**Passenger multirotor air taxi, one seat**

**Who and why**
- A research centre will fly one person without a pilot over a short route at a single site, to show that the service works.
- Two vehicles a year.
- Premium product: cost comes after safety and ride.

**Flight**
- Payload: one person or 150 kg.
- Take-off mass: at most 400 kg.
- Electric; cruise at 90 km/h, with 15 minutes in the air at full payload.
- The cabin stays level while it accelerates, travels and brakes, in any direction.

**Safety**
- The structure holds twice the full lift, straight up.
- The passenger is held at 3 g forward.
- Touchdown at 1 m/s without damage.
- Any single failure in energy supply, drives or control still allows a safe landing.
- It can't start with its door open. Ground crew can switch it off from the doorway.

**Site**
- It passes a hangar door 5.5 m wide and 3 m high with its rotors fitted and in any attitude.
- Boarding without a ladder: sill at most 350 mm above ground, opening at least 650 mm wide and 1,100 mm high.
- Flown in dry weather from paved ground; dust is likely.

**Ground equipment**
- The site's charger has an eight-pole GX20 plug, 5 A a pole. Charging may take a night.
- Control devices fit 22 mm panel holes to IEC 60947-5-1.

**Maker**
- A prototype builder with its own assembly hall, and regional suppliers for machining, castings, forgings, sheet metal, tube, welding, heat treatment, composites, mouldings, printing, upholstery and electronics.

The designer's answer:

**What has to be lifted**

I budget 180 kg empty, so 330 kg loaded, or 3.24 kN. At 90 km/h the air pressure is ½ × 1.225 × 25² = 383 Pa. Even a generous drag area of 2 m² gives 0.77 kN, so the thrust must lean by about 13°.

**A level cabin under leaning thrust**

1. *The rotors lean, not the cabin.* Rotors fixed to the cabin would tip the passenger by those 13°. Motorised tilt axes would keep the cabin level, but two axes on each of four units mean eight actuators that can jam. I hang the cabin from four quadrotor units on free universal joints. Each unit leans by running its own rotors at different speeds.

2. *Four rotors a unit.* Three would have to give 433 N each for the same 1.3 kN; four need 325 N. Together the sixteen give 5.2 kN, 1.6 times the budgeted weight. The 762 mm propellers sit 600 mm from the hub's centre, so neighbouring axes are 849 mm apart and the blade circles clear by 87 mm.

3. *Low at the nose, high at the tail.* The joints are 3,030 mm apart across and 1,550 mm lengthwise. At one height, front and rear blade circles would overlap by 60 mm. Raising the rear joints by 1,360 mm leaves about 380 mm of height between them however the units lean. It also lifts the level rear blades to 2.24 m, above people boarding at the tail.

4. *The joint.* Two 7075 forks hold a steel cross on 12 mm journals in PTFE-lined bushes. At 2.6 kN each bush bears 1,300 / (12 × 12) = 9 MPa. The leads run through the cross's 37 mm bore, where tilting hardly stretches them. Two polyurethane collars meet at 30° in every direction. A bellows keeps dust out.

**Carrying lift past a cabin full of openings**

5. *Arms.* These are 50 × 2.5 mm tubes of 42CrMo4, quenched and tempered. At 2.6 kN straight up, a front root sees 2.6 × 1.08 m = 2.8 kN m. Its ground end has a section modulus of 4.0 cm³, so it bears 700 MPa against a yield of about 900. Aluminium of this size would fail. The front arms dip to the ground and serve as feet, which saves two landing legs.

6. *Removable roots.* Each arm's end lies in 100 mm of bore, which takes the bending. Twelve M6 screws take torsion and pull. A flange alone would put the bending into the screws.

7. *An inner frame.* A load-bearing shell loses to the large doorway and nose opening. I weld a frame of 6061 tube and solid blocks. The 60 × 60 × 4 front beam takes 2.6 × 1.13 m = 2.9 kN m over 15.1 cm³, or about 195 MPa. As welded, the alloy would have lost much of its strength, so the whole frame is brought to T6 afterwards, then bored.

8. *Skin.* At 0.8 mm, 5052 weighs 2.1 kg/m². A 1 mm carbon laminate would save 0.6 kg/m², but needs full-size moulds and curing, and can't be welded to the door and tail frames. Soft dies suit two sets a year.

**Energy, and where the 15 minutes go**

9. *Packs.* The charger's eight poles make four pairs, so there are four packs of 88.8 V and 25 Ah: 8.9 kWh in all. They lie under the floor, which keeps their weight low and the passenger apart from them. Loaded hover draws an estimated 225 A from each, or 80 kW, and lasts under 7 minutes. Fifteen minutes would take nine such packs, 62 kg more, before the power to lift them. That breaks the mass limit on today's weight estimate.

10. *Shared rails.* Fused ties join the packs. If one drops out, the others give 300 A each, below their 500 A fuses.

11. *Drives.* The motors turn the propellers directly. At 80 rpm/V a motor gives 0.12 N m/A, so its rated 11 N m takes 92 A from a 120 A controller. The hardest-worked rear motors need an estimated 9.6 N m in loaded hover. Two sealed bearings in each motor carry the propeller.

12. *Leads.* A 50 mm² pair and a data lead run under the floor to a plug, then through arm and joint to the hub. One primary controller commands a secondary one in each hub.

**Boarding and landing**

13. *Door at the tail.* A side door would meet the arms and blades. The seat turns 180° on a swivel to face the doorway. Key, stop button and charge socket sit under it, about 0.6 m inside. A switch senses the door latch.

14. *Tail foot.* Two polyurethane buffers under 22 mm struts are 48 mm high and have 30 mm of stroke. Their upper ends stand in cups in a printed foot, which stays 10 mm off the ground at full stroke. Soft foam covers them.

**How it is made**

- Skins: drawn in soft dies; arm seats must be flat.
- Flat and folded sheet: laser-cut, bent round one thickness.
- Arms and hoop: mandrel-bent soft, one radius for each tube family, hardened after welding.
- Forks, cross, hubs, clamps, sockets: milled; no tooling to pay off.
- Pods, domes, foot: printed in nylon; the foot in three lengths.
- Buffers and foam: bought buffers, cut foam.
- Bought: motors, propellers, speed controllers, packs, contactors, swivel, harness, bellows, connectors.

**Order of assembly and service**

1. Weld, harden and bore the frame; bond on the side floors.
2. Weld the skins round it and paint; lay the fixed boards at both ends of the floor through the nose opening.
3. Fit the foot, then battery bays, floor hatches, pedestal and seat through the doorway.
4. Hang the door; bolt on the arms with their looms; then bond on the nose panel, since hands need that opening until then.
5. Build each unit on its joint and screw it to its arm.

Battery trays unbolt from above and leave by the door. An unplugged arm comes off with its loom.

**Check against the brief**

- Payload 150 kg: thrust met on paper; to be flown.
- Mass: 330 kg by budget. My estimate of the built vehicle is 207 kg empty, so 357 kg loaded: over budget, under 400 kg without the second rotors below, to be weighed. Thrust is then 1.5 times weight.
- 15 minutes loaded: missed, about 6. Nine packs and the second rotors below make 386 + 62 = 448 kg, or 4.4 kN, too close to today's 5.2 kN of thrust. I ask the buyer: a heavier vehicle with stronger units, arms and frame, or a shorter flight?
- 90 km/h: lean angle suffices; to be tested.
- Level cabin: to be tested.
- Twice full lift: missed on paper at the rear hoop; the rest is to be proof-tested. 2.6 kN m shared equally by leg and bow gives 210 MPa in each, against a yield of about 240. But the rear joints lie 0.32 m behind the hoop, which adds 2.6 × 0.32 = 0.83 kN m fore and aft. The bow is free to swing that way, so nearly all of it falls to the leg: √(1.3² + 0.83²) = 1.54 kN m over 6.2 cm³, or 250 MPa. The legs need a thicker wall, and the true shares must be worked out before the test. With units leaning 30° inward the hoop would bear still more.
- 3 g restraint: the shoulder straps' bar and its stays are sized for 4 g; the whole path down to the frame is to be tested.
- 1 m/s touchdown: the tail buffers take about 2 × ½ × 10 kN × 30 mm = 300 J, against 179 J + 3.5 kN × 30 mm = 284 J if the tail lands alone at 357 kg; to be tested. Buffers 40 mm high, with 25 mm of stroke, would take 250 J against 266 J. For 400 kg, thicker buffers must give 200 J / (10 − 3.9 kN) = 33 mm of stroke. That would bring the foot within 7 mm of the ground, so it must then sit higher. Missed at the front: the elbows have no damping and need buffers too, of a size to be worked out. The belly is only 23 mm above the ground, so the whole vehicle must stand higher on them.
- Single failure: provided for if a pack, its fuse or its contactor opens; to be tested. Missed for a rotor: its opposite must idle, and the other two give 650 N where 3.5 kN / 4 = 875 N is needed. A lost unit can't be replaced by the other three. There is one primary controller and no parachute. Each spar needs a second rotor, with its own motor, feed and controllers, primary included; capped at today's 1.3 kN, a unit then keeps all of it from 4 × 325 N. Motors, propellers and speed controllers alone add 16 × 1.83 = 29 kg, to 386 kg; mounts and leads may carry it past 400 kg, so I ask the buyer about mass too. Four 13 mm leads fill a circle of 2.41 × 13 = 31 mm, all that the joint's liner leaves, before any data lead; so the joint and its bore must grow.
- Door interlock and stop: provided; to be tested.
- Hangar: met; at most about 4.7 m wide and 2.71 m high, however the units lean. Parked rear blades can droop to 1.72 m and strike a head, so the rear joints need springs that hold parked units level, of a stiffness to be worked out. Second rotors hung under the spars, as mirror images of today's, would bring even level rear blades down by 0.31 m to 1.93 m. So the rear joints must also rise by 0.2 m, which makes the vehicle about 2.91 m high. Front buffers lift it further, by at most the 70 mm that the sill has left: 2.98 m, to be rechecked against the hangar door. The vehicle has no wheels, and a trolley under it would then have only 20 mm left, so the way it is moved must be worked out too.
- Sill: met, 280 mm high; the higher stance on front buffers and the squarer doorway must keep it within 350 mm.
- Doorway: missed. At its widest and highest it is about 950 × 1,250 mm. But it is an oval: over a full 650 mm of width it is only about 860 mm high. Door and tail frame need a squarer opening that clears 650 × 1,100 mm, perhaps in a wider tail.
- Charging: 25 Ah / 5 A = 5 hours plus the final taper; to be tested.
- Panel holes: met, 22.3 mm.
- Dust: bellows and covered hubs; to be tested.
- Cost: not costed.

**Before release**

1. Hear the buyer on flight time and mass.
2. Bring the second rotors, larger joints, higher rear joints, springs, front buffers, higher stance, 33 mm tail stroke, thicker hoop legs and squarer doorway above into the model that follows, which has none of them yet.
3. Recheck mass, buffer stroke, sill, overall height and blade clearances.

design.py (build123d, millimetres) builds the pieces and their assembly, and ends with product, the parts list, where each made piece names the folder of its shop programs. Its other words: bodies: what moves as one, the first standing still; joins: how the copies of a body hold; joints: a tree, each at 0 in the pose drawn; flexible: thin and springy; stops: copies that meet at the end of a range; cables: drawn only; order: each copy with the way it comes from, and how far; show: about six seconds of the product at work; slings: cloth or cord fast to two bodies; seat: steadied by a rider; carries: the load of its use; yearly: how many are made in a year; spec: the ratings, loads, sizes and flows of such a product; drives: what moves each axis; tools: tool points with their payload; balances: it walks, flies, swims or balances. Part 1 of 4:

FILE: design.py
"""Single-seat air taxi: a cabin hung from four quadrotor units on passive universal joints. X forward, Y left, Z up."""

import math
from functools import cache

from build123d import *


# ---------------------------------------------------------------- cabin skin
SKIN = 0.8
CANOPY_T = 0.6  # the nose panel is bonded on and carries only air loads
BOND, LAP = 0.1, 25  # gap and overlap where canopy and cowl lie on the sides
HULL_ROWS = [  # x, half width, keel, roof, height of the widest line, fullness of the belly
    (-120, 440, 420, 1823, 730, 0.99),
    (200, 545, 212, 1816, 720, 0.99),
    (500, 620, 60, 1790, 707, 1.01),
    (800, 650, 24, 1737, 693, 1.04),
    (1100, 638, 28, 1651, 680, 1.06),
    (1350, 597, 50, 1549, 669, 1.06),
    (1560, 534, 93, 1432, 660, 1.06),
    (1730, 457, 155, 1306, 652, 1.06),
    (1860, 373, 233, 1177, 647, 1.06),
    (1970, 271, 337, 1026, 643, 1.05),
    (2045, 156, 462, 860, 641, 1.04),
    (2072, 76, 553, 747, 640, 1.03),
    (2080, 16, 622, 662, 640, 1.03),
]
SHOULDER = (0.99, 1.09, 1.04)  # flank, shoulder and crown of each section, as a share of the ellipse
CANOPY_LINE = [(1150, 1800), (767, 1268), (1210, 724), (2200, 570)]  # edge of the white panel, seen from the side
TAIL_X, TAIL_FOLD_Z, TAIL_RISE, TAIL_LEANS = 217, 890, 760, (11, 37)  # the tail face is upright to the fold, then leans back twice
COWL_SEAM = [(TAIL_X, TAIL_FOLD_Z), (300, 1340), (385, 1590), (510, 1900)]
CATCH_AT, STUD_AT = (285, 1077), (288, 1340)
FOOT_HALF, FOOT_JOINT_Y, FOOT_WALL, FOOT_CORNER, FOOT_Z = 445, 130, 2, 25, 40
FOOT_SIDE = [(245, FOOT_Z), (548, FOOT_Z), (548, 140), (390, 328), (245, 222)]
FOOT_PLUG_AT, FOOT_PLUG_HOLE = (240, 175), 12
SOLE_T, SOLE_WINDOW = FOOT_Z / 2, (230, 430)  # two plies of soft foam hide the buffers
BUFFER_D, BUFFER_H, BUFFER_WAY, BUFFER_STUD = 80, 48, 100, 35  # the way leaves a squeezed buffer room to bulge
STRUT_X, STRUT_D, STRUT_HOLE = 400, 22, 36
FOOT_LEAD_AT, FOOT_LEAD_HOLE = (350, 60), 25  # a lead's plug passes its grommet
DRAIN_XS, DRAIN_Y, DRAIN_D = range(680, 1400, 100), 45, 40  # 200 cm2 under the bays, for cooling air, water and a pack's gas

# ---------------------------------------------------------------- door
DOOR_APEX, DOOR_PLAN_R, DOOR_SIDE_R = (0, 1078), 790, 1920
DOOR_GAP, DOOR_RIM = 11, 25  # room for seal and hinges; how far the doorway lies inside the door's crown
FRAME_T, DOOR_SWING = 2, 90  # door frame and tail frame
SEAL_RELIEF = (240, 8)  # at the top and the bottom of the seal, for the cabin's air
DOOR_BACK = 2 * FRAME_T + DOOR_GAP
BEND_K = 0.38  # neutral line of sheet that is bent round one thickness
GRIP_AT, GRIP_SIZE = (-423, 897), (46, 130)
LATCH_Z, LATCH_D, LATCH_SQUARE = 852, 16, 8
LEVER, LEVER_RISE = (65, 14, 6), 62  # the latch's lever lies in the grip's mouth and swings outboard over the skin
TONGUE_L, TONGUE_W, TONGUE_T, TONGUE_TIP, TONGUE_RAMP = 160, 30, 5, 2, 12
HINGE_Y, HINGE_ZS, HINGE_L, LEAF_T, HINGE_SCREWS = 534, (640, 815), 75, 5, [(-19, -25), (-19, 25)]
DOOR_SWITCH_AT, DOOR_SWITCH_H = (-488, 874), 8
COMPASS, COMPASS_RISE = (40, 30, 12), 90  # up in the tail's peak, 0.75 m from the nearest main lead
CORD_D, CORD_ENDS = 6, {"tail": (170, 346), "door": (235, 394)}  # the cord that stops the open door

# ---------------------------------------------------------------- arms
ARM_D, ARM_WALL, ARM_BEND_R = 50, 2.5, 110
TRACK = 1515  # half the distance between left and right joints
FRONT_ROOT, FRONT_SWEEP, FRONT_DROOP = Vector(1514, 482, 346), 16, 23
FRONT_STUB, ELBOW_REACH, FRONT_KNEE_Z, FRONT_TIP_Z = 160, 402, 395, 580
REAR_ROOT, REAR_SWEEP, REAR_RISE = Vector(572, 569, 1208), 6, 11
REAR_STUB, REAR_KNEE_Z, REAR_TIP = 155, 1735, Vector(260, TRACK, 1940)
FRONT_TIP = Vector(FRONT_ROOT.X + (TRACK - FRONT_ROOT.Y) * math.tan(math.radians(FRONT_SWEEP)), TRACK, FRONT_TIP_Z)
ROOT_D, ROOT_PCD, ROOT_SCREWS, ARM_FLANGE_T = 180, 160, 12, 2.5
TIP_D, TIP_T, TIP_SPIGOT = 100, 5, 15
GUSSETS, GUSSET_H, GUSSET_T = 6, 35, 2  # the tapered neck under each dish

# ---------------------------------------------------------------- frame
SOCKET, SOCKET_L, SOCKET_FLANGE_T, SOCKET_LEAD_IN, NODE_HOLE = 65, 100, 6, 1, 54  # sockets and nodes are solid
SOCKET_BORE, NODE_DEPTH = ARM_D - 0.2, 60  # H7, by boring head: the size at which the hardened tube cleans up
SPIGOT, SPIGOT_D = 110, SOCKET_BORE - 0.04  # the arm's ground end bears on the whole length of that bore
HOOP_D, HOOP_WALL, HOOP_BEND_R = 50, 4, 200  # leg and bow share a rear arm's root moment
BOW_RISE, BOW_HALF, BOW_Z = 285, 250, 1665
LEG_DROP, LEG_Y, LEG_ANKLE_Z = 200, 392, 420
BRACE_D, BRACE_WALL, VENT_D = 30, 1.5, 5
SKIN_ROOT_HOLES = (ARM_D + 6, 10)  # for spigot and screws; they take up the welded frame's tolerance
DECK_Z, BEAM, BEAM_WALL, BEAM_HALF, BEAM_XS = 270, 60, 4, 424, (574, 1486)
RAIL, RAIL_WALL, RAIL_Y, LEDGE, LEDGE_WALL = 40, 3, 280, 20, 1.5
TAIL_RAIL_X, TAIL_RAIL_WALL = 372, 4  # as deep as the beam; it holds a foot strut upright in a drifting touchdown
RAIL_BUSH_D, RAIL_BUSH_L, RAIL_BUSH_TAP = 16, 42, 18  # welded in from below, so that trays and floor unbolt from above
SLEEVE_D, SLEEVE_WALL, SLEEVE_PLAY, WASHER_T = 16, 1.5, 0.5, 1.6  # sleeves keep the buffers from crushing the foot

# ---------------------------------------------------------------- floor
# It runs from wall to wall over mica, and shuts the battery bays off from the passenger. Sealant and fire-stop putty close its edges and the leads' ways
DECK_T, FLOOR_T, SIDE_FLOOR_T, MICA_T, FLOOR_PLAY = 2.5, 9, 6, 0.5, 2
LEG_SLOT = HOOP_D + 6
FLOOR_SEAMS = (BEAM_XS[0] - LEG_SLOT / 2, 1453)  # between sill board, side floors and toe board, which are bonded in
FLOOR_HALF, HATCH_GAP, HATCH_SEAL = 300, 3, 3.8  # a strip of this width is pushed into the gaps round the hatches
FLOOR_XS = {"Tail": (580, 752), "Deck": (755, 1235), "Nose": (1238, 1480)}  # three hatches: two boards, and the avionics deck between them
SILL_WAY_AT, SILL_WAY_D = (262, -268), 16  # for the leads of door switch and compass
LOOM_AT = {"rear": (640, 425), "front": (1380, 352)}  # each arm's loom plugs into the floor, clear of the turning passenger's feet
LOOM_PLUG, LOOM_FLANGE, LOOM_BARREL, LOOM_NOSE = (44, 60), (54, 3), 22, (38, 18)  # diameter, length; the plug passes the arm's seat in the frame
CONDUIT_D, CONDUIT_WALL, CONDUIT_GRIP, LOOM_BEND_R = 34.5, 0.8, 10, 50

# ---------------------------------------------------------------- battery bays, seat and avionics
TRAY_T, TRAY_L, TRAY_HALF, TRAY_Z, TRAY_LIP, TRAY_PITCH, TRAY_BOLTS = 1.5, 206, 258, 115, 30, 212, 140
BAY_XS = [sum(BEAM_XS) / 2 + TRAY_PITCH * (k - 1.5) for k in range(4)]
PACK, PACK_Y, PACK_SCREWS, MONITOR_Z = (190, 280, 125), -112, (150, 240), 95
POLE_X, PLUS_Z, POLE_TAP = 65, 72, 14  # all terminals are M8 and face up; those of the plus line stand at one height
PACK_POLES = {"plus": (-POLE_X, 41, PLUS_Z), "minus": (POLE_X, 41, 24), "tie": (0, 66, 45)}  # the last is a second minus
LINK_PITCH, LINK_W, LINK_T, LUG_L, LUG_W, TRAY_WAY = 52, 20, 3, 42, 18, 30
BAY_PARTS = {
    "fuse": ("Fuse", (-POLE_X, 113)),
    "contactor": ("Contactor", (-51, 185)),
    "tie fuse": ("Fuse", (4, 133)),
    "precharge": ("Precharge unit", (20, 212)),
    "sensor": ("Current sensor", (POLE_X, 165)),
}
BAY_SIZES = {"Fuse": (40, 70, PLUS_Z), "Contactor": (60, 60, PLUS_Z), "Precharge unit": (30, 70, 30), "Current sensor": (44, 20, 52)}
BAY_POLES = {"Fuse": (0, 20), "Contactor": (14, 0)}
BAY_SCREWS = {"Fuse": (0, 25), "Contactor": (0, 20), "Precharge unit": (0, 25), "Current sensor": (14, 0)}
SEAT_T, SEAT_HALF, SEAT_Z, SEAT_XS, SEAT_BACK, SEAT_RECLINE = 2, 232, 520, (770, 1190), 820, 12
SEAT_SIDE_T, STAY, STAY_WALL, HARNESS_BAR, HARNESS_BAR_WALL = 2, 20, 1.5, 30, 3  # stays and bar take 2.4 kN at the shoulders, 4 g on the payload
SWIVEL_X, SWIVEL, SWIVEL_PLATE, SWIVEL_RACE, SWIVEL_SCREWS = 975, (340, 420, 28), 8, 300, (300, 380)  # the seat turns to face the door for boarding
PEDESTAL_L, PEDESTAL_HALF, PEDESTAL_Z = 420, 262, SEAT_Z - SWIVEL[2]  # its walls stand over the rails
BULKHEAD_T, BULKHEAD_X = 1.5, 165  # two cross walls, so far from its middle, take the side load
CUSHION_W, CUSHION_T, CUSHION_L, CUSHION_EDGE, BACK_CUSHION, HEADREST = 420, 50, 360, 15, (60, 600), (670, 810)
STRAP_W, STRAP_T, STRAP_Y, STRAP_TOP, LAP_BELT_AT = 45, 2, 70, 608, (900, 538)
ANCHOR, ANCHOR_EDGE, ANCHOR_SLOT = (56, 50, 3), 14, 26  # a strap's steel end: its size, and from its bolt to its heel and to its slot
SWITCH_Y, SWITCH_Z, SWITCH_DEPTH, SWITCH_HOLE = 130, 445, 47, 22.3  # IEC 60947-5-1 panel holes
CHARGE_HOLE, CHARGE_DEPTH = 20.2, 13.5  # GX20 socket
PRIMARY_AT, PRIMARY_SIZE, PRIMARY_HOLES = (950, 0), (200, 150), (186, 136)
PRIMARY_PLUGS = {
    **{f"unit {k}": (x, y) for k, (x, y) in enumerate([(-30, 67), (-30, -67), (30, 67), (30, -67)])},
    **{f"coil {k}": (-92, y) for k, y in enumerate((42, -42, 14, -14))},
    **{f"pack {k}": (x, y) for k, (x, y) in enumerate([(-72, 67), (-72, -67), (-56, 67), (-56, -67)])},
    **{f"supply {k}": (92, y) for k, y in enumerate((36, -36, 0))},
    "key": (76, 67), "stop": (76, -67), "compass": (56, 67), "door": (56, -67), "radio": (0, 67), "range": (0, -67),
}
CONVERTER_AT, CONVERTER, BACKUP_AT, BACKUP = (960, 170), (110, 60, 25), (1098, 0), (110, 60, 35)
FLOOR_GROMMET_AT = (845, 105)
BOARD_T, DAMPER_H, MODULE_EAR, FOOT_MODULE_H, LEAD_D = 1.6, 8, 6, 20, 4

# ---------------------------------------------------------------- universal joint, from its centre
TILT = 30  # in every direction
JOINT_H, DISH_D, DISH_T, DISH_CORNER, RIM_H = 58, 184, 2, 2, 12
FORK_H = JOINT_H - DISH_T
FORK_D, FORK_BASE, EAR_R, EAR_OUT, FORK_PCD, FORK_DOWEL = 106, 10, 15, 50.5, 70, (37, 22)
PILOT_D, PILOT_H, PILOT_SEAT, LEAD_BORE = 40, 3, 5, 34
DOWEL_L, DOWEL_HOLE = 16, 4.98  # reamed tight for ISO 2338 5 m6
CROSS, CROSS_T, CROSS_BORE, CROSS_CORNER = 70, 20, 37, 23
LINER_WAIST, LINER_PLAY, TIP_BUSH_L, TIP_BUSH_MOUTH = 31, 0.2, 33, 4  # flared liners keep the loom off all metal at full tilt
JOURNAL_D, JOURNAL_L, BUSH_D, BUSH_L = 12, 16, 14, 12
EAR_IN = CROSS / 2 + 1.1  # a bush's flange and 0.1 of end play
COLLAR_BORE, COLLAR_D, COLLAR_SEAT, COLLAR_LIP = 122, 138, FORK_D + 0.2, 6
BELLOWS_D, BELLOWS_ROOT_D, BELLOWS_T, BELLOWS_FOLDS = 206, 178, 2, 5

# ---------------------------------------------------------------- unit
HUB_T, HUB_RIM, HUB_PLATE_T, HUB_PLATE_D = 8, 3, 5, 160
HUB_HOLE, HUB_HOLE_PCD = 25, 132  # they lighten the base, and let the bellows breathe
HUB_Z = FORK_H + HUB_T
CLAMP_L, CLAMP_W, CLAMP_H, CLAMP_GAP, CLAMP_R, CLAMP_SCREWS = 50, 58, 24, 1, 59, (22, 49)
SPAR_D, SPAR_WALL, SPAR_Z = 40, 1.5, HUB_Z + CLAMP_H
DECK_TOP = SPAR_Z + CLAMP_H + HUB_PLATE_T
DOME_D, DOME_WALL, DOME_WAIST, DOME_TOP, DOME_SCREW_R = 166, 2, 125, 226, 87
DOME_PAD_Z, RECEIVER_H = DOME_TOP - 7, 10
BUS_D, BUS_T, BUS_POST_H, BUS_POST_R, GUARD_WALL, GUARD_PLAY = 68, 2, 10, 38, 1, 0.25
TERMINAL_L, TERMINAL_ACCESS, BRANCH_CORE = 30, 10.5, 4.5
MAIN_D, BRANCH_D, PHASE_D, DATA_D, SIGNAL_D = 13, 6.5, 5.5, 6, 3  # leads: 50, 10 and 8 mm2, bus and throttle
MAIN_AT, BRANCH_AT = 9, (21, 7)  # where they rise through the hub
DATA_AT, SIGNAL_AT, SIGNAL_PLUG_X, HUB_NOTCH = 38, (5.5, 37), 24, (88, 18)  # leads with plugs rise beside the bus discs, in open notches
SECONDARY_SIZE, STANDOFF_H = 94, 40
ROTOR_R = 600
POD_XS, POD_HALF, POD_ZS, POD_WALL, POD_CORNER = (-48, 46), 37, (-55, 97), 2, 12
POD_COLLAR, POD_RIB, POD_RIB_XS = 28, 3, (-20, -4, 12, 28)
WEB_XS, MOUNT_W, MOUNT_DROP, SHELF_T, SHELF_X, MOUNT_SLIT, PINCH_Z = (-43, -27), 52, 42, 6, 32, 4, -32
WINDOW, WINDOW_R, WINDOW_Z, PINCH_SINK = (36, 56), 9, 56, 5.5
SHELF_HOLE_X, SHELF_HOLE = -5, 20  # air for the motor's base
WEB_X = sum(WEB_XS) / 2
ESC, ESC_FACE, ESC_FOOT, ESC_SCREWS = (20, 50, 125), 23, (20, 24, 5), [(12, 6), (12, -6)]  # it hangs under the shelf, metal to metal
FINS, FIN_PITCH, FIN_T, FIN_H = 8, 6, 2, 10  # its fins stand out of the pod, in the rotor's wash
MOTOR_D, MOTOR_H, MOTOR_STACK, MOTOR_PCD = 107, 52, 30, 50
PROP_D, PROP_HUB_H, PROP_PILOT, PROP_PCD, PROP_PLATE_D, PROP_PLATE_T = 762, 14, 10, 23, 36, 3
BLADE_ROWS = [(16, 26, 11, 0), (45, 34, 10, 15), (85, 56, 8, 21), (140, 70, 7, 16), (210, 63, 6, 11), (290, 47, 4, 8), (350, 30, 3, 7), (PROP_D / 2, 10, 1.5, 6)]  # radius, chord, thickness, pitch angle
AEROFOIL = [(-0.5, 0.06), (-0.2, 0.36), (0.12, 0.5), (0.4, 0.33), (0.5, 0), (0.4, -0.27), (0.12, -0.36), (-0.2, -0.24), (-0.5, -0.06)]  # shares of chord and thickness
BLADE_HEADING = -27
UNITS = [("rear left", "rear", 1, 0), ("rear right", "rear", -1, 0), ("front left", "front", 1, 0), ("front right", "front", -1, 8)]

PITCH = {3: 0.5, 4: 0.7, 5: 0.8, 6: 1, 8: 1.25, 10: 1.5, 12: 1.75}  # ISO 261 coarse
CLEAR = {3: 3.4, 4: 4.5, 5: 5.5, 6: 6.6, 8: 9, 10: 11}  # ISO 273 medium
UP, DOWN = (Align.CENTER, Align.CENTER, Align.MIN), (Align.CENTER, Align.CENTER, Align.MAX)
X, Y, Z = Vector(1, 0, 0), Vector(0, 1, 0), Vector(0, 0, 1)
FLIP = Rot(180, 0, 0)
SIDES = (1, -1)


# ================================================================ shared features


def allowance(angle, t):
    return math.radians(abs(angle)) * t * (1 + BEND_K)


def setback(angle, t):
    """From a bend's sharp outside corner to where its radius begins."""
    return 2 * t * math.tan(math.radians(abs(angle)) / 2)


def deduction(angle, t):
    """From a bend's sharp outside corner to its line in the flat."""
    return setback(angle, t) - allowance(angle, t) / 2


def folded(flat, t, bends=(), at=Plane.XY):
    """Sheet cut to the flat and folded round one thickness. Each bend is (from, to, angle); its flange lies to the left, and the outer ones come first."""
    sheet = extrude(flat, t, dir=Z, mode=Mode.PRIVATE)
    for a, b, angle in bends:
        along = (Vector(*b) - Vector(*a)).normalized()
        out, width = Z.cross(along), allowance(angle, t)
        start = Plane(Vector(*a) - out * width / 2, z_dir=out)
        hinge = Axis(start.origin + Z * (2 * t if angle > 0 else -t), along * math.copysign(1, angle))
        flange = split(sheet, start.offset(width), mode=Mode.PRIVATE).translate(-out * width).rotate(hinge, abs(angle))
        with BuildPart(mode=Mode.PRIVATE) as bent:
            add(sheet)
            split(bisect_by=start, keep=Keep.BOTTOM)
            revolve([face for face in bent.faces().filter_by(start) if start.contains(face.center(), 1e-4)], hinge, abs(angle))
            add(flange)
        sheet = bent.part
    with BuildPart(mode=Mode.PRIVATE) as piece:
        add(at.location * sheet)
    return piece.part


def rounded_run(corners, radius):
    """Points and headings along straight runs that are joined by bends of one radius."""
    ways = [(b - a).normalized() for a, b in zip(corners, corners[1:])]
    run = [(corners[0], ways[0])]
    for corner, before, after in zip(corners[1:], ways, ways[1:]):
        lead = radius * math.tan(math.radians(before.get_angle(after)) / 2)
        run += [(corner - before * lead, before), (corner + after * lead, after)]
    return run + [(corners[-1], ways[-1])]


def bent_tube(corners, d, wall, radius):
    run = rounded_run(corners, radius)
    with BuildPart() as tube:
        with BuildLine() as path:
            for k, ((a, way), (b, _)) in enumerate(zip(run, run[1:])):
                TangentArc(a, b, tangent=way) if k % 2 else Line(a, b)
        with BuildSketch(Plane(run[0][0], z_dir=run[0][1])):
            Circle(d / 2)
            if wall < d / 2:
                Circle(d / 2 - wall, mode=Mode.SUBTRACT)
        sweep(path=path.wire())
    return tube.part


def tube_plane(first, second):
    """Where a straight tube lies that runs from one face to another."""
    return Plane(first.origin, x_dir=Y.cross(second.origin - first.origin), z_dir=second.origin - first.origin)


def tube_cuts(first, second):
    """The two faces, as that tube's own coordinates see them."""
    return [Plane(tube_plane(first, second).location.inverse() * face.location) for face in (first, second)]


def mitred_tube(faces, d, wall):
    cuts = tube_cuts(*faces)
    with BuildPart() as tube:
        with BuildSketch(Plane.XY.offset(-d)):
            Circle(d / 2)
            Circle(d / 2 - wall, mode=Mode.SUBTRACT)
        extrude(amount=cuts[1].origin.Z + 2 * d)
        for cut in cuts:
            split(bisect_by=cut)
    return tube.part


def box_section(size, wall, height=None):
    with BuildSketch(mode=Mode.PRIVATE) as section:
        RectangleRounded(size, height or size, wall + 1)
        RectangleRounded(size - 2 * wall, (height or size) - 2 * wall, 1, mode=Mode.SUBTRACT)
    return section.sketch


def ring(d, bore):
    with BuildSketch(mode=Mode.PRIVATE) as flat:
        Circle(d / 2)
        Circle(bore / 2, mode=Mode.SUBTRACT)
    return flat.sketch


def on_circle(d, count, start=0):
    return [tuple(Vector(d / 2, 0).rotate(Axis.Z, start + 360 * k / count))[:2] for k in range(count)]


def at_corners(length, width):
    return [(i * length / 2, j * width / 2) for i in SIDES for j in SIDES]


# ================================================================ cabin skin


def hull_section(x, half, keel, roof, mid, belly, sides):
    """The cabin's egg-shaped outline at x: its left half, its right half or both."""
    shares = (1, 1 + 0.75 * (belly - 1), belly, 0.985 + 0.3 * (belly - 1), 1, *SHOULDER, 1)
    turns = [math.radians(22.5 * k - 90) for k in range(9)]
    edges = []
    for side in sides:
        points = [Vector(x, side * r * math.cos(a) * half, mid + r * math.sin(a) * (roof - mid if a > 0 else mid - keel)) for r, a in zip(shares, turns)]
        across = Vector(0, side * half * math.pi / 8 * 1.04, 0)
        edges.append(Edge.make_spline(points, [across, -across], parameters=list(range(9)), scale=False))
    return Wire(edges if len(sides) == 2 else edges + [Edge.make_line((x, 0, roof), (x, 0, keel))])


@cache
def hull(inset=0, sides=(1, -1)):
    """The cabin's outer body, or the one that lies inset inside it."""
    outlines = []
    for k, (x, half, keel, roof, mid, belly) in enumerate(HULL_ROWS):
        a, b = HULL_ROWS[max(k - 1, 0)], HULL_ROWS[min(k + 1, len(HULL_ROWS) - 1)]
        slope = math.atan2((2 * (a[1] - b[1]) + b[2] - a[2] + a[3] - b[3]) / 4, b[0] - a[0])
        step = inset * math.cos(slope)
        outlines.append(hull_section(x - inset * math.sin(slope), half - step, keel + step, roof - step, mid, belly, sides))
    return Solid.make_loft(outlines)


def across(points, half=900):
    """A side-view outline of (x, z) points, drawn right across the cabin."""
    return Solid.extrude(Face(Wire.make_polygon([(x, -half, z) for x, z in points])), (0, 2 * half, 0))


def shifted(line, by):
    """A line of (x, z) points, moved to its left by the same distance all along."""
    points = [Vector(*p) for p in line]
    normals = [(b - a).normalized().rotate(Axis.Z, 90) for a, b in zip(points, points[1:])]
    mitres = [(m + n) / (1 + m.dot(n)) for m, n in zip(normals[:1] + normals, normals + normals[-1:])]
    return [tuple(p + m * by)[:2] for p, m in zip(points, mitres)]


def tail_line(back=0):
    """The tail frame's front face from the side, or a line so far behind it."""
    fold = Vector(TAIL_X, TAIL_FOLD_Z)
    brow = fold + Vector(0, TAIL_RISE).rotate(Axis.Z, TAIL_LEANS[0])
    peak = brow + Vector(0, 330).rotate(Axis.Z, TAIL_LEANS[1])
    return shifted([(TAIL_X, -100), *(tuple(p)[:2] for p in (fold, brow, peak))], back)


def behind(line):
    return across([*line, (-500, line[-1][1]), (-500, line[0][1])])


def canopy_zone(inset=0):
    return across([*shifted(CANOPY_LINE, inset), (2300, 1800)])


def sided(point, side):
    return Vector(point.X, side * point.Y, point.Z)


def root_plane(end, side=1):
    """The seat of an arm's flange on the skin: Z points out along the arm, X lies level."""
    if end == "front":
        at, out = FRONT_ROOT, Vector(0, 1, 0).rotate(Axis.X, -FRONT_DROOP).rotate(Axis.Z, -FRONT_SWEEP)
    else:
        at, out = REAR_ROOT, Vector(0, 1, 0).rotate(Axis.X, REAR_RISE).rotate(Axis.Z, REAR_SWEEP)
    return Plane(sided(at, side), x_dir=Vector(0, 0, 1).cross(sided(out, side)), z_dir=sided(out, side))


@cache
def side_body(inset):
    """The left half of the cabin, with the two flat seats that are embossed for the arms."""
    with BuildPart() as body:
        add(hull(inset, (1,)))
        for end in ("front", "rear"):
            with Locations(root_plane(end).offset(-inset)):
                Cone(ROOT_D / 2 + 33 - 0.4 * inset, ROOT_D / 2 + 3 - 0.4 * inset, 30, align=(Align.CENTER, Align.CENTER, Align.MAX))
    return body.part


def belly_holes(side=1):
    """Ways for a lead into the foot and for a foot strut, and the vents, all square to the skin"""
    ways = [(FOOT_LEAD_AT, FOOT_LEAD_HOLE), ((STRUT_X, RAIL_Y), STRUT_HOLE), *(((x, DRAIN_Y), DRAIN_D) for x in DRAIN_XS)]
    return [(Plane(at, z_dir=normal), d) for (x, y), d in ways for at, normal in hull().find_intersection_points(Axis((x, side * y, 0), Z))[:1]]


@cache
def make_left_shell():
    with BuildPart() as shell:
        add(side_body(0))
        add(side_body(SKIN), mode=Mode.SUBTRACT)
        add(canopy_zone(LAP), mode=Mode.SUBTRACT)
        add(behind([(TAIL_X, -100), COWL_SEAM[0], *shifted(COWL_SEAM, LAP)[1:]]), mode=Mode.SUBTRACT)
        with BuildSketch(root_plane("front"), root_plane("rear")):
            Circle(SKIN_ROOT_HOLES[0] / 2)
            with PolarLocations(ROOT_PCD / 2, ROOT_SCREWS):
                Circle(SKIN_ROOT_HOLES[1] / 2)
        extrude(amount=5, both=True, mode=Mode.SUBTRACT)
        for at, d in belly_holes():
            with Locations(at):
                Hole(d / 2, 5)
    return shell.part


def make_right_shell():
    with BuildPart() as shell:
        mirror(make_left_shell(), Plane.XZ)
    return shell.part


def make_canopy():
    with BuildPart() as canopy:
        add(hull(-BOND - CANOPY_T))
        add(canopy_zone(), mode=Mode.INTERSECT)
        add(hull(-BOND), mode=Mode.SUBTRACT)
    return canopy.part


def make_cowl():
    with BuildPart() as cowl:
        add(hull(-BOND - SKIN))
        add(across([*COWL_SEAM, *tail_line()[:1:-1]]), mode=Mode.INTERSECT)
        split(bisect_by=Plane.XY.offset(TAIL_FOLD_Z + 15))
        add(hull(-BOND), mode=Mode.SUBTRACT)
    return cowl.part


@cache
def door_body(inset=0):
    """The door's crown: its plan arc swung along its side arc."""
    x, z = DOOR_APEX
    with BuildPart() as body:
        for lean in range(-36, 37, 12):
            with BuildSketch(Plane((x + DOOR_SIDE_R, 0, z)).rotated((0, lean, 0))):
                with BuildLine():
                    arc = CenterArc((DOOR_PLAN_R - DOOR_SIDE_R, 0), DOOR_PLAN_R - inset, 125, 110)
                    Line(arc @ 1, arc @ 0)
                make_face()
        loft()
    return body.part


def make_door_skin():
    with BuildPart() as door:
        add(door_body())
        add(behind(tail_line(DOOR_BACK)), mode=Mode.INTERSECT)
        add(door_body(SKIN), mode=Mode.SUBTRACT)
        with BuildSketch(Plane.YZ):
            with Locations(GRIP_AT):
                RectangleRounded(*GRIP_SIZE, 10)
        extrude(amount=TAIL_X, mode=Mode.SUBTRACT)
    return door.part


def tail_panels(back):
    """For a frame so far behind the tail face: the plane of each panel, and the height in the flat of that plane's origin."""
    fold, brow = (Vector(x, 0, z) for x, z in tail_line(back)[1:3])
    planes = [Plane(at, x_dir=-Y, z_dir=-X.rotate(Axis.Y, -lean)) for at, lean in zip((fold, fold, brow), (0, *TAIL_LEANS))]
    return list(zip(planes, (fold.Z, fold.Z, fold.Z + (brow - fold).length)))


def tail_bends(back, t, count):
    (_, fold), _, (_, brow) = tail_panels(back)
    first, second = TAIL_LEANS[0], TAIL_LEANS[1] - TAIL_LEANS[0]
    lines = [(fold - deduction(first, t), first), (brow - 2 * deduction(first, t) - deduction(second, t), second)]
    return [((-600, v), (600, v), angle) for v, angle in lines[:count]][::-1]


def tail_outline(body, back, to_peak=False):
    """The flat outline in which that frame meets a body."""
    lower, middle, upper = tail_panels(back)

    def meets(panel, heading, rise=0):
        plane, height = panel
        way = plane.x_dir.rotate(Axis((0, 0, 0), plane.z_dir), heading)
        hits = [point for point, _ in body.find_intersection_points(Axis(plane.origin + plane.y_dir * rise, way))]
        return Vector(*tuple(plane.to_local_coords(max(hits, key=way.dot)))[:2]) + Y * height

    fan = [180 * k / 13 for k in range(14)]
    arcs = [[meets(lower, -a) for a in fan], [meets(upper if to_peak else middle, a) for a in fan]]
    with BuildSketch(mode=Mode.PRIVATE) as flat:
        with BuildLine():
            if to_peak:
                for end in (0, -1):
                    Spline(arcs[0][end], *[meets(middle, fan[end], TAIL_RISE * k / 7) for k in range(1, 7)], arcs[1][end])
            else:
                arcs[1][0], arcs[1][-1] = arcs[0][0], arcs[0][-1]
            for points in arcs:
                Spline(points)
        make_face()
    return flat.sketch


def tail_plane(back):
    return Plane((TAIL_X - back, 0, 0), x_dir=-Y, z_dir=-X)


def doorway():
    return tail_outline(door_body(DOOR_RIM), DOOR_BACK)


HINGE_HOLES = [(HINGE_Y + dy, z + dz) for z in HINGE_ZS for dy, dz in HINGE_SCREWS]
DOOR_SWITCH_HOLES = [(DOOR_SWITCH_AT[0] + 9 * side, DOOR_SWITCH_AT[1]) for side in SIDES]


def cord_lug(end):
    y, z = CORD_ENDS[end]
    with BuildSketch(mode=Mode.PRIVATE) as lug:
        with Locations((-y - 9, z - 12)):
            Circle(30)
        with Locations((-y, z)):
            Circle(CORD_D / 2 + 0.5, mode=Mode.SUBTRACT)
    return lug.sketch


def square_at_fold(outline, bend):
    """The outline, with edges that run square across a fold."""
    line = Axis((0, bend[0][1], 0), X)
    with BuildSketch(mode=Mode.PRIVATE) as flat:
        add(outline)
        with Locations(line.position):
            Rectangle(2 * max(at.X for edge in outline.edges() for at in edge.find_intersection_points(line)) + 4, 6)
    return flat.sketch


def tail_frame_sheet():
    bends = tail_bends(0, FRAME_T, 2)
    with BuildSketch() as flat:
        add(square_at_fold(tail_outline(hull(-2.5), 0, to_peak=True), bends[0]))
        add(square_at_fold(doorway(), bends[1]), mode=Mode.SUBTRACT)
        add(cord_lug("tail"))
        for holes, d in ((HINGE_HOLES, CLEAR[4]), (DOOR_SWITCH_HOLES, 3)):
            with Locations([(-y, z) for y, z in holes]):
                Circle(d / 2, mode=Mode.SUBTRACT)
    return flat.sketch, FRAME_T, bends, tail_plane(0)


def make_tail_frame():
    return folded(*tail_frame_sheet())


def door_frame_sheet():
    back = FRAME_T + DOOR_GAP
    with BuildSketch() as flat:
        add(tail_outline(door_body(-1.5), back + FRAME_T))
        with Locations((-HINGE_Y + 50, sum(HINGE_ZS) / 2)):  # tab for the hinges
            RectangleRounded(100, HINGE_ZS[1] - HINGE_ZS[0] + HINGE_L + 16, 8)
        add(doorway(), mode=Mode.SUBTRACT)
        add(cord_lug("door"))
        with Locations((-GRIP_AT[0] + 25, LATCH_Z - 8)):  # tab for the latch
            RectangleRounded(110, 56, 8)
        with Locations((-GRIP_AT[0], LATCH_Z)):
            add(latch_flats(0.3), mode=Mode.SUBTRACT)
        with Locations([(-y, z) for y, z in HINGE_HOLES]):
            Circle(CLEAR[4] / 2, mode=Mode.SUBTRACT)
    return flat.sketch, FRAME_T, tail_bends(back, FRAME_T, 1), tail_plane(back)


def make_door_frame():
    return folded(*door_frame_sheet())


def make_door_seal():
    """A soft hollow D, 14 high when free and so squeezed by 21%; drawn solid at its fitted height"""
    floor = tail_line(FRAME_T + SEAL_RELIEF[1])
    with BuildSketch() as flat:
        add(tail_outline(door_body(14), DOOR_BACK))
        add(tail_outline(door_body(DOOR_RIM - 3), DOOR_BACK), mode=Mode.SUBTRACT)
    with BuildPart() as seal:
        add(folded(flat.sketch, DOOR_GAP, tail_bends(FRAME_T, DOOR_GAP, 1), tail_plane(FRAME_T)))
        add(across([*floor, (500, floor[-1][1]), (500, floor[0][1])], SEAL_RELIEF[0] / 2), mode=Mode.SUBTRACT)
    return seal.part


def make_grip_cup():
    floor = DOOR_BACK + BOND
    with BuildPart() as hollow:
        with BuildSketch(Plane.YZ):
            with Locations(GRIP_AT):
                RectangleRounded(GRIP_SIZE[0] - 4, GRIP_SIZE[1] - 4, 8)
        extrude(amount=TAIL_X)
        add(behind(tail_line(floor + 2)), mode=Mode.INTERSECT)
    with BuildPart() as cup:
        with BuildSketch(Plane.YZ):
            with Locations(GRIP_AT):
                RectangleRounded(GRIP_SIZE[0] - 0.8, GRIP_SIZE[1] - 0.8, 9.6)  # epoxy fills the gap to the skin
        extrude(amount=TAIL_X)
        add(behind(tail_line(floor)), mode=Mode.INTERSECT)
        add(hollow.part, mode=Mode.SUBTRACT)
        add(door_body(-1.5), mode=Mode.INTERSECT)
        with Locations(Plane((TAIL_X - floor, GRIP_AT[0], LATCH_Z), z_dir=X)):
            Cylinder(12, 6, mode=Mode.SUBTRACT)
    return cup.part


def latch_flats(play=0):
    with BuildSketch(mode=Mode.PRIVATE) as flats:
        Circle((LATCH_D + play) / 2)
        Rectangle(2 * LATCH_D, 14 + play, mode=Mode.INTERSECT)
    return flats.sketch


def make_latch_barrel():
    with BuildPart() as barrel:
        Cylinder(11, 3, align=UP)
        extrude(latch_flats(), 0.1 - DOOR_BACK)
        Hole(6.03)
    return barrel.part


def make_latch_wing():
    with BuildPart() as wing:
        with Locations((0, 0, 3.05)):
            Cylinder(9, 4, align=UP)
        with Locations((0, 0, LEVER_RISE)):
            Cylinder(6, DOOR_BACK + LEVER_RISE, align=DOWN)
        with BuildSketch(Plane.XY.offset(LEVER_RISE)):  # 30 N at its end draw the door shut
            with Locations((0, LEVER[0] / 2)):
                SlotCenterToCenter(*LEVER[:2], rotation=90)
        extrude(amount=LEVER[2])
        chamfer(wing.edges().group_by(Axis.Z)[-1], 1)
        with Locations((0, 0, -DOOR_BACK - TONGUE_T + 0.2)):
            Box(LATCH_SQUARE, LATCH_SQUARE, TONGUE_T, align=UP)
            Cylinder(3, 10, align=UP, mode=Mode.SUBTRACT)
    return wing.part


def make_latch_nut():
    with BuildPart() as piece:
        with BuildSketch():
            RegularPolygon(10, 6, major_radius=False)
            Circle(LATCH_D / 2, mode=Mode.SUBTRACT)
        extrude(amount=4)
    return piece.part


def latch_tongue_sheet():
    with BuildSketch() as flat:
        SlotOverall(TONGUE_L, TONGUE_W)  # the inner end is the passenger's handle
        Rectangle(LATCH_SQUARE + 0.2, LATCH_SQUARE + 0.2, mode=Mode.SUBTRACT)
    return flat.sketch, TONGUE_T


def make_latch_tongue():
    with BuildPart() as tongue:
        add(folded(*latch_tongue_sheet()))
        split(bisect_by=Plane((TONGUE_L / 2, 0, TONGUE_TIP), z_dir=-Z.rotate(Axis.Y, TONGUE_RAMP)))  # the ramp draws the door onto its seal
    return tongue.part


def hinge_leaf(side, knuckles):
    r = DOOR_GAP / 2
    with BuildPart(mode=Mode.PRIVATE) as leaf:
        with Locations((side * (r - LEAF_T / 2), -r - 0.2, 0)):
            Box(LEAF_T, 22, HINGE_L, align=(Align.CENTER, Align.MAX, Align.CENTER))
        for z in knuckles:
            with Locations((0, 0, z)):
                Cylinder(r - 0.1, HINGE_L / 3 - 0.1)
                with Locations((side * (r - LEAF_T / 2), -r, 0)):
                    Box(LEAF_T, r * 1.5, HINGE_L / 3 - 0.1)
        with BuildSketch(Plane.YZ):
            with Locations(HINGE_SCREWS):
                Circle(2)
        extrude(amount=side * r, mode=Mode.SUBTRACT)
    return leaf.part


def make_fixed_leaf():
    with BuildPart() as leaf:
        add(hinge_leaf(1, (-HINGE_L / 3, HINGE_L / 3)))
        Cylinder(2.5, HINGE_L - 0.1)
    return leaf.part


def make_moving_leaf():
    with BuildPart() as leaf:
        add(hinge_leaf(-1, (0,)))
        Hole(2.53)
    return leaf.part


def make_door_cord():
    """Knotted behind both lugs, it comes taut at the end of the door's swing; its slack hangs inside the sill."""
    tail, door = Vector(TAIL_X, *CORD_ENDS["tail"]), Vector(TAIL_X - DOOR_BACK, *CORD_ENDS["door"])
    pivot = Vector(TAIL_X - DOOR_BACK / 2, HINGE_Y)
    taut = (pivot + (door - pivot).rotate(Axis.Z, -DOOR_SWING) - tail).length
    out, home = [tail, tail - X * 28, tail + Vector(-28, 0, 64), tail + Vector(50, 0, 64)], [Vector(TAIL_X + 50, door.Y, door.Z), door]
    low = door.Z - (taut - Wire.make_polygon(out + home, close=False).length) / 2 - 20
    with BuildPart() as cord:
        add(bent_tube([*out, *(Vector(p.X, p.Y, low) for p in (out[-1], home[0])), *home], CORD_D, CORD_D / 2, 10))
        with Locations(Plane(tail, z_dir=X), Plane(door, z_dir=-X)):
            Cylinder(7.5, 12, align=UP)
    return cord.part


def make_door_switch():
    with BuildPart() as switch:
        Box(30, 12, DOOR_SWITCH_H, align=UP)
        fillet(switch.edges().filter_by(Axis.Z), 2)
        with Locations([(y - DOOR_SWITCH_AT[0], 0) for y, _ in DOOR_SWITCH_HOLES]):
            Hole(CLEAR[3] / 2)
    return switch.part


def make_compass():
    with BuildPart() as compass:
        Box(*COMPASS, align=DOWN)
        fillet(compass.edges().filter_by(Axis.Z), 4)
    return compass.part


def on_flank(at, side, proud):
    """A place on the cabin's side, Z outward and X forward."""
    point, normal = max(hull().find_intersection_points(Axis((at[0], 0, at[1]), Y * side)), key=lambda hit: hit[0].Y * side)
    return Plane(point + normal * proud, x_dir=X - normal * normal.X, z_dir=normal).location


def make_cowl_catch():
    with BuildPart() as catch:  # shut; its lever is drawn in one with the base
        Box(24, 22, 6, align=UP)
        with BuildSketch(Plane.XZ):
            Polygon((-14, 4), (14, 4), (28, 8), (28, 10), (-10, 12), (-14, 9), align=None)
        extrude(amount=9, both=True)
        with BuildSketch(Plane.XZ):
            Polygon((-12, 5), (-12, 8), (-50, 6), (-50, 0.8), (-44, 0.8), (-44, 3), align=None)
        extrude(amount=4, both=True)
    return catch.part


def make_cowl_stud():
    with BuildPart() as stud:
        Cylinder(7, 3, align=UP)
        chamfer(stud.edges().group_by(Axis.Z)[-1], 1.5)
    return stud.part


def foot_plan(inset=0):
    (rear, _), (front, _) = FOOT_SIDE[:2]
    with BuildSketch(mode=Mode.PRIVATE) as plan:
        with Locations(((rear + front) / 2, 0)):
            RectangleRounded(front - rear - 2 * inset, 2 * (FOOT_HALF - inset), FOOT_CORNER - inset)
    return plan.sketch


def foot_block(y0, y1, inset):
    gable = shifted([FOOT_SIDE[-1], *FOOT_SIDE, FOOT_SIDE[0]], inset)[1:-1]
    with BuildPart(mode=Mode.PRIVATE) as block:
        extrude(foot_plan(inset), 400)
        add(across(gable), mode=Mode.INTERSECT)
        with Locations((0, (y0 + y1) / 2, 0)):
            Box(2000, y1 - y0 - 2 * inset, 2000, mode=Mode.INTERSECT)
    return block.part


def foot_segment(y0, y1, hole_at, hole_d):
    """A length of the tail foot, open toward the belly. The foot is printed in three lengths"""
    with BuildPart() as foot:
        add(foot_block(y0, y1, 0))
        add(foot_block(y0, y1, FOOT_WALL), mode=Mode.SUBTRACT)
        add(hull(-BOND - SKIN), mode=Mode.SUBTRACT)
        with Locations((*hole_at, FOOT_Z)):
            Hole(hole_d / 2, 2 * FOOT_WALL)
    return foot.part


def foot_plug_place(side):
    return Plane((FOOT_SIDE[0][0], side * FOOT_PLUG_AT[0], FOOT_PLUG_AT[1]), z_dir=-X).location


def make_left_foot():
    with BuildPart() as foot:
        add(foot_segment(FOOT_JOINT_Y, FOOT_HALF + 10, (STRUT_X, RAIL_Y), BUFFER_WAY))
        with Locations((STRUT_X, RAIL_Y, FOOT_Z)):  # a cup for the buffer's upper end
            Cylinder(BUFFER_WAY / 2 + FOOT_WALL, BUFFER_H - FOOT_Z + FOOT_WALL, align=UP)
            Cylinder(BUFFER_WAY / 2, BUFFER_H - FOOT_Z, align=UP, mode=Mode.SUBTRACT)
            Cylinder((SLEEVE_D + SLEEVE_PLAY) / 2, BUFFER_H - FOOT_Z + 2 * FOOT_WALL, align=UP, mode=Mode.SUBTRACT)
        with Locations(foot_plug_place(1)):  # to look at the strut
            Hole(FOOT_PLUG_HOLE / 2, 2 * FOOT_WALL)
    return foot.part


def make_foot_plug():
    """Its barbs aren't drawn"""
    with BuildPart() as plug:
        Cylinder(FOOT_PLUG_HOLE / 2 + 2, 2, align=UP)
        chamfer(plug.edges().group_by(Axis.Z)[-1], 1.2)
        extrude(ring(FOOT_PLUG_HOLE, FOOT_PLUG_HOLE - 2), -7)
    return plug.part


def make_right_foot():
    with BuildPart() as foot:
        mirror(make_left_foot(), Plane.XZ)
    return foot.part


RANGE_AT = (FOOT_LEAD_AT[0], -FOOT_LEAD_AT[1])
STRUTS = [(STRUT_X, side * RAIL_Y) for side in SIDES]


def make_middle_foot():
    return foot_segment(BOND - FOOT_JOINT_Y, FOOT_JOINT_Y - BOND, RANGE_AT, 24)


def sole_sheet():
    with BuildSketch() as flat:
        add(foot_plan())
        with Locations(STRUTS):
            Circle(BUFFER_WAY / 2, mode=Mode.SUBTRACT)
        with Locations((STRUT_X, 0)):
            RectangleRounded(*SOLE_WINDOW, FOOT_CORNER, mode=Mode.SUBTRACT)
    return flat.sketch, SOLE_T


def make_sole():
    return folded(*sole_sheet())


STRUT_L, STRUT_TAP = DECK_Z - TAIL_RAIL_WALL - BUFFER_H - FOOT_WALL, 22


def make_foot_strut():
    with BuildPart() as strut:
        Cylinder(STRUT_D / 2, STRUT_L, align=UP)
        for end, d, depth in ((Pos(0, 0, STRUT_L), 8, STRUT_TAP), (FLIP, 12, BUFFER_STUD)):
            with Locations(end):
                Hole(d / 2, depth)
                Hole((d - PITCH[d]) / 2, depth + 4)
    return strut.part


def make_buffer():
    with BuildPart() as buffer:
        Cylinder(BUFFER_D / 2, BUFFER_H, align=UP)
        fillet(buffer.edges().group_by(Axis.Z)[-1], 8)
        Cylinder(6, BUFFER_STUD, align=DOWN)
        chamfer(buffer.edges().group_by(Axis.Z)[0], 1)
    return buffer.part


# ================================================================ arms and frame


def touch_heading(point, centre, turn):
    """The heading in which a line from the point just touches the elbow's arc."""
    to = centre - point
    return to.normalized().rotate(Axis.Z, turn * math.degrees(math.asin(ARM_BEND_R / to.length)))


def arm_corners(end, side):
    root = root_plane(end)
    if end == "front":  # all in one upright plane; the elbow stands on the floor
        level = Y.rotate(Axis.Z, -FRONT_SWEEP)
        stub, knee, tip = root.origin + root.z_dir * FRONT_STUB, Vector(FRONT_TIP.X, TRACK, FRONT_KNEE_Z), FRONT_TIP
        a, b = (Vector((p - root.origin).dot(level), p.Z) for p in (stub, knee))
        centre = Vector(ELBOW_REACH, ARM_D / 2 + ARM_BEND_R)
        down, back = touch_heading(a, centre, -1), touch_heading(b, centre, 1)
        elbow = a + down * ((b - a).cross(back).Z / down.cross(back).Z)
        between = [stub, Vector(root.origin.X, root.origin.Y, elbow.Y) + level * elbow.X, knee]
    else:
        between, tip = [root.origin + root.z_dir * REAR_STUB, Vector(REAR_TIP.X, TRACK, REAR_KNEE_Z)], REAR_TIP
    return [sided(p, side) for p in (root.origin - root.z_dir * SPIGOT, *between, tip - Z * TIP_T)]


def arm_tube(end, side):
    """In the coordinates of its root."""
    return [root_plane(end, side).to_local_coords(p) for p in arm_corners(end, side)], ARM_D, ARM_WALL, ARM_BEND_R


def arm(end, side):
    with BuildPart() as tube:
        add(bent_tube(*arm_tube(end, side)))
        extrude(Plane.XY.offset(-SOCKET_FLANGE_T) * ring(ARM_D + 2, SPIGOT_D), -SPIGOT, mode=Mode.SUBTRACT)
    return tube.part


def make_front_left_arm():
    return arm("front", 1)


def make_front_right_arm():
    return arm("front", -1)


def make_rear_left_arm():
    return arm("rear", 1)


def make_rear_right_arm():
    return arm("rear", -1)


def arm_flange_sheet():
    with BuildSketch() as flat:
        add(ring(ROOT_D, ARM_D + 0.4))
        with PolarLocations(ROOT_PCD / 2, ROOT_SCREWS):
            Circle(CLEAR[6] / 2, mode=Mode.SUBTRACT)
    return flat.sketch, ARM_FLANGE_T


def make_arm_flange():
    return folded(*arm_flange_sheet())


TIP_SPIGOT_D, PILOT_FIT = ARM_D - 2 * ARM_WALL - 0.3, PILOT_D - 0.1


def make_tip_flange():
    with BuildPart() as tip:
        Cylinder(TIP_D / 2, TIP_T, align=DOWN)
        Cylinder(TIP_SPIGOT_D / 2, TIP_T + TIP_SPIGOT, align=DOWN)
        Cylinder(PILOT_FIT / 2, DISH_T + PILOT_H, align=UP)
        Hole(LEAD_BORE / 2)
        rims = tip.edges().filter_by(GeomType.CIRCLE).group_by(Axis.Z)
        chamfer(rims[0] + rims[-1], 0.8)
        with PolarLocations(FORK_PCD / 2, 6):
            Hole(CLEAR[6] / 2)
        with Locations(FORK_DOWEL):
            Hole(2.55)
    return tip.part


def tip_gusset_sheet():
    inner, outer = ARM_D / 2, TIP_D / 2 - 1
    with BuildSketch() as flat:
        Polygon((inner, -3), (inner, -GUSSET_H), (inner + 3, -GUSSET_H), (outer, -3), (outer, 0), (inner + 3, 0), align=None)
    return flat.sketch, GUSSET_T, [], Plane.XZ.offset(-GUSSET_T / 2)


def make_tip_gusset():
    return folded(*tip_gusset_sheet())


def make_arm_bush():
    """Keeps the loom off the tube's edge"""
    r = ARM_D / 2 - ARM_WALL
    with BuildPart() as bush:
        Cylinder(r - 0.25, 14, align=DOWN)
        Cylinder(r + 2, 3, align=UP)
        Hole(r - 1.5)
        chamfer(bush.edges().group_by(Axis.Z)[0], 0.4)
        chamfer(bush.edges().group_by(Axis.Z)[-1], 1)  # leads the spigot into its socket
    return bush.part


def make_tip_bush():
    """Lines a fork and the flange or hub behind it; its bell mouth faces the cross"""
    with BuildPart() as bush:
        Cylinder(LEAD_BORE / 2 - LINER_PLAY, TIP_BUSH_L, align=DOWN)
        Cylinder(LINER_WAIST / 2 + TIP_BUSH_MOUTH + 1, TIP_BUSH_MOUTH, align=UP)
        Hole(LINER_WAIST / 2)
        fillet(bush.edges().group_by(Axis.Z)[-1].sort_by(SortBy.RADIUS)[0], TIP_BUSH_MOUTH)
        chamfer(bush.edges().group_by(Axis.Z)[0], 0.4)
    return bush.part


def socket_flange_sheet():
    with BuildSketch() as flat:
        add(ring(ROOT_D - 4, ARM_D + 2 * SOCKET_LEAD_IN))
        with PolarLocations(ROOT_PCD / 2, ROOT_SCREWS):
            Circle(3, mode=Mode.SUBTRACT)
        with PolarLocations(57, 8, 22.5):
            Circle(14, mode=Mode.SUBTRACT)
    return flat.sketch, SOCKET_FLANGE_T


def make_socket_flange():
    return folded(*socket_flange_sheet())


def make_socket():
    with BuildPart() as socket:
        Box(SOCKET, SOCKET, SOCKET_L, align=DOWN)
        CounterSinkHole(SOCKET_BORE / 2, SOCKET_BORE / 2 + SOCKET_LEAD_IN, counter_sink_angle=90)
        with Locations([Plane((0, 0, -SOCKET_L / 2), z_dir=way) for way in (X, Y)]):  # vent the tubes that are welded to its sides
            Hole(VENT_D / 2)
    return socket.part


NODE_FACE = (BEAM_XS[1] - FRONT_ROOT.X) / math.sin(math.radians(FRONT_SWEEP))  # from the root to where the arm's plane meets the beam's axis
FRONT_BEAM_HALF = FRONT_ROOT.Y + NODE_FACE * math.cos(math.radians(FRONT_SWEEP))


def on_node(out, z):
    """A point so far outboard of the root and so high, in the node's coordinates: X runs out along the bore, from its mouth."""
    return tuple(Vector(out, z - FRONT_ROOT.Z).rotate(Axis.Z, FRONT_DROOP) + X * (SKIN + SOCKET_FLANGE_T))[:2]


NODE_HOLE_AT = on_node(NODE_FACE + 35, DECK_Z + 37)


def node_outline():
    neck, sole = on_node(NODE_FACE, DECK_Z + 20), DECK_Z - BEAM - 4
    with BuildSketch(mode=Mode.PRIVATE) as outline:
        Polygon((0, SOCKET / 2), (-SOCKET_L, SOCKET / 2), (-SOCKET_L, -SOCKET / 2), neck, on_node(NODE_FACE, sole), on_node(NODE_FACE + 10, sole), (0, 8 - ROOT_PCD / 2), align=None)
        fillet(outline.vertices().sort_by_distance(neck)[0], 40)
    return outline.sketch


def make_front_node():
    """Socket and knee in one block, which is butt-welded to the whole section of the front beam."""
    with BuildPart() as node:
        extrude(node_outline(), SOCKET / 2, both=True)
        with Locations(NODE_HOLE_AT):
            Hole(NODE_HOLE / 2)
        with Locations(Plane.YZ):
            CounterSinkHole(SOCKET_BORE / 2, SOCKET_BORE / 2 + SOCKET_LEAD_IN, counter_sink_angle=90)
    return node.part


def socket_face(end, side, toward):
    """The flat of a socket that looks most nearly that way."""
    root = root_plane(end, side)
    normal = max((root.x_dir, -root.x_dir, root.y_dir, -root.y_dir), key=toward.dot)
    return Plane(root.origin - root.z_dir * NODE_DEPTH + normal * SOCKET / 2, z_dir=normal)


def bow_tube():
    seat = socket_face("rear", 1, Z)
    shoulder = seat.origin + seat.z_dir * BOW_RISE
    half = [seat.origin, shoulder, Vector(shoulder.X, BOW_HALF, BOW_Z)]
    return half + [sided(p, -1) for p in half[::-1]], HOOP_D, HOOP_WALL, HOOP_BEND_R


def make_roof_bow():
    return bent_tube(*bow_tube())


def leg_tube(side):
    seat = socket_face("rear", side, -Z)
    return [seat.origin, seat.origin + seat.z_dir * LEG_DROP, *(Vector(BEAM_XS[0], side * LEG_Y, z) for z in (LEG_ANKLE_Z, DECK_Z))], HOOP_D, HOOP_WALL, HOOP_BEND_R


def make_left_leg():
    return bent_tube(*leg_tube(1))


def make_right_leg():
    return bent_tube(*leg_tube(-1))


def tie_places(side):
    knee, ankle = leg_tube(side)[0][1:3]
    return [Plane(ankle + (knee - ankle) * share, x_dir=Y.cross(knee - ankle), z_dir=knee - ankle).location for share in (0.3, 0.7)]


LOOM_ON_LEG = (HOOP_D + CONDUIT_D) / 2 + 0.25
BOARD_Z = DECK_Z + MICA_T
LOOM_Z = BOARD_Z + SIDE_FLOOR_T

def loom_corners(end, side):
    """From the plug on the floor to the mouth of an arm; a rear loom is tied up the hoop's leg."""
    root, plug = root_plane(end, side), Vector(LOOM_AT[end][0], side * LOOM_AT[end][1], LOOM_Z + LOOM_FLANGE[1] + LOOM_PLUG[1] - CONDUIT_GRIP)
    tied = [(at * Pos(LOOM_ON_LEG, 0, z)).position for at, z in zip(tie_places(side), (-40, 60)) if end == "rear"]
    return [plug, plug + Z * 42, *tied, *(root.origin - root.z_dir * (SPIGOT + back) for back in (72, 4))]


def conduit(end, side):
    """Its corrugations aren't drawn"""
    return bent_tube(loom_corners(end, side), CONDUIT_D, CONDUIT_WALL, LOOM_BEND_R)


def make_loom_socket():
    with BuildPart() as socket:
        Cylinder(LOOM_FLANGE[0] / 2, LOOM_FLANGE[1], align=UP)
        Cylinder(LOOM_NOSE[0] / 2, LOOM_FLANGE[1] + LOOM_NOSE[1], align=UP)
        Cylinder(LOOM_PLUG[0] / 2, LOOM_BARREL, align=DOWN)
        chamfer(socket.edges().group_by(Axis.Z)[-1], 1)
    return socket.part


def make_loom_socket_nut():
    with BuildPart() as piece:
        extrude(ring(LOOM_FLANGE[0], LOOM_PLUG[0]), 6)
        with PolarLocations(LOOM_FLANGE[0] / 2, 6):
            Hole(2)
    return piece.part


def make_loom_plug():
    """Its coupling ring is drawn in one with it, and its contacts not at all"""
    with BuildPart() as plug:
        Cylinder(LOOM_PLUG[0] / 2, LOOM_PLUG[1], align=UP)
        chamfer(plug.edges().group_by(Axis.Z)[-1], 3)
        Hole(LOOM_NOSE[0] / 2, LOOM_NOSE[1] + 0.5)
        with Locations((0, 0, LOOM_PLUG[1])):
            Hole(CONDUIT_D / 2, CONDUIT_GRIP)
    return plug.part


def make_cable_tie():
    leg, loom, apart = HOOP_D / 2, CONDUIT_D / 2, LOOM_ON_LEG
    touch = X.rotate(Axis.Z, math.degrees(math.acos((leg - loom) / apart)))
    with BuildPart() as tie:
        with BuildSketch():
            with Locations((-leg - 3, 0)):  # head
                Rectangle(5.5, 8)
            for wall, mode in ((1.3, Mode.ADD), (0, Mode.SUBTRACT)):
                a, b = touch * (leg + wall), X * apart + touch * (loom + wall)
                with BuildLine():
                    ThreePointArc(a, (-leg - wall, 0), sided(a, -1))
                    Line(sided(a, -1), sided(b, -1))
                    ThreePointArc(sided(b, -1), (apart + loom + wall, 0), b)
                    Line(b, a)
                make_face(mode=mode)
        extrude(amount=2.4, both=True)
    return tie.part


def brace_tube(side):
    return (socket_face("rear", side, X), socket_face("front", side, -X)), BRACE_D, BRACE_WALL


def make_left_brace():
    return mitred_tube(*brace_tube(1))


def make_right_brace():
    return mitred_tube(*brace_tube(-1))


def make_beam():
    with BuildPart() as beam:
        extrude(Plane.XZ * box_section(BEAM, BEAM_WALL), BEAM_HALF + 10, both=True)
        for side in SIDES:  # the ends are cut back to clear the belly
            split(bisect_by=Plane((0, side * (BEAM_HALF - BEAM / 2), 0), z_dir=(0, -side, 1)))
    return beam.part


def make_front_beam():
    with BuildPart() as beam:
        extrude(Plane.XZ * box_section(BEAM, BEAM_WALL), BEAM_HALF, both=True)
        for side in SIDES:  # the ends are cut to the nodes' faces
            split(bisect_by=Plane((0, side * FRONT_BEAM_HALF, 0), z_dir=-sided(Y.rotate(Axis.Z, -FRONT_SWEEP), side)))
        with Locations((-BEAM / 2, 0, 0)), Locations(Plane.YZ):
            Hole(VENT_D / 2, 2 * BEAM_WALL)
    return beam.part


# Each is its ends, its bolts, the holes under them, its height and its wall.
RAIL_SPAN = (BEAM_XS[0] + BEAM / 2, BEAM_XS[1] - BEAM / 2, [x + side * TRAY_BOLTS / 2 for x in BAY_XS for side in (-1, 1)], RAIL_BUSH_D + SLEEVE_PLAY, RAIL, RAIL_WALL)
TAIL_RAIL_SPAN = (TAIL_RAIL_X, BEAM_XS[0] - BEAM / 2, [STRUT_X], STRUT_D + SLEEVE_PLAY, BEAM, TAIL_RAIL_WALL)


def rail(start, end, bolts, below, height, wall):
    with BuildPart() as tube:
        extrude(Plane.YZ.offset(start) * box_section(RAIL, wall, height), end - start)
        with Locations([(x, 0, -height / 2) for x in bolts]):
            Hole(CLEAR[8] / 2)
            Hole(below / 2, 2 * wall)
    return tube.part


def make_rail():
    return rail(*RAIL_SPAN)


def make_tail_rail():
    return rail(*TAIL_RAIL_SPAN)


def make_ledge():
    with BuildPart() as angle:
        with BuildSketch(Plane.YZ.offset(RAIL_SPAN[0])):
            Rectangle(LEDGE, LEDGE_WALL, align=Align.MIN)
            Rectangle(LEDGE_WALL, LEDGE, align=Align.MIN)
        extrude(amount=RAIL_SPAN[1] - RAIL_SPAN[0])
    return angle.part


def make_rail_bush():
    with BuildPart() as bush:
        Cylinder(RAIL_BUSH_D / 2, RAIL_BUSH_L, align=DOWN)
        Hole(3.4)
        Hole(4, RAIL_BUSH_TAP)
    return bush.part


def make_foot_sleeve():
    with BuildPart() as sleeve:
        extrude(ring(SLEEVE_D, SLEEVE_D - 2 * SLEEVE_WALL), FOOT_WALL)
    return sleeve.part


# ================================================================ battery bays, floor, seat and avionics

DECK_BOLTS = [(x, side * RAIL_Y) for x in RAIL_SPAN[2] for side in SIDES]
BAY_HOLES = [(x + side * dx, y + side * dy) for name, (x, y) in BAY_PARTS.values() for dx, dy in [BAY_SCREWS[name]] for side in SIDES]
PACK_FACE = PACK_Y + PACK[1] / 2
PACK_HOLES = [(x, PACK_Y + y) for x, y in at_corners(*PACK_SCREWS)]
MODULE_HOLES = [(CONVERTER_AT[0] + i * (CONVERTER[0] / 2 + MODULE_EAR), j * CONVERTER_AT[1]) for j in SIDES for i in SIDES] + [(BACKUP_AT[0], j * (BACKUP[0] / 2 + MODULE_EAR)) for j in SIDES]
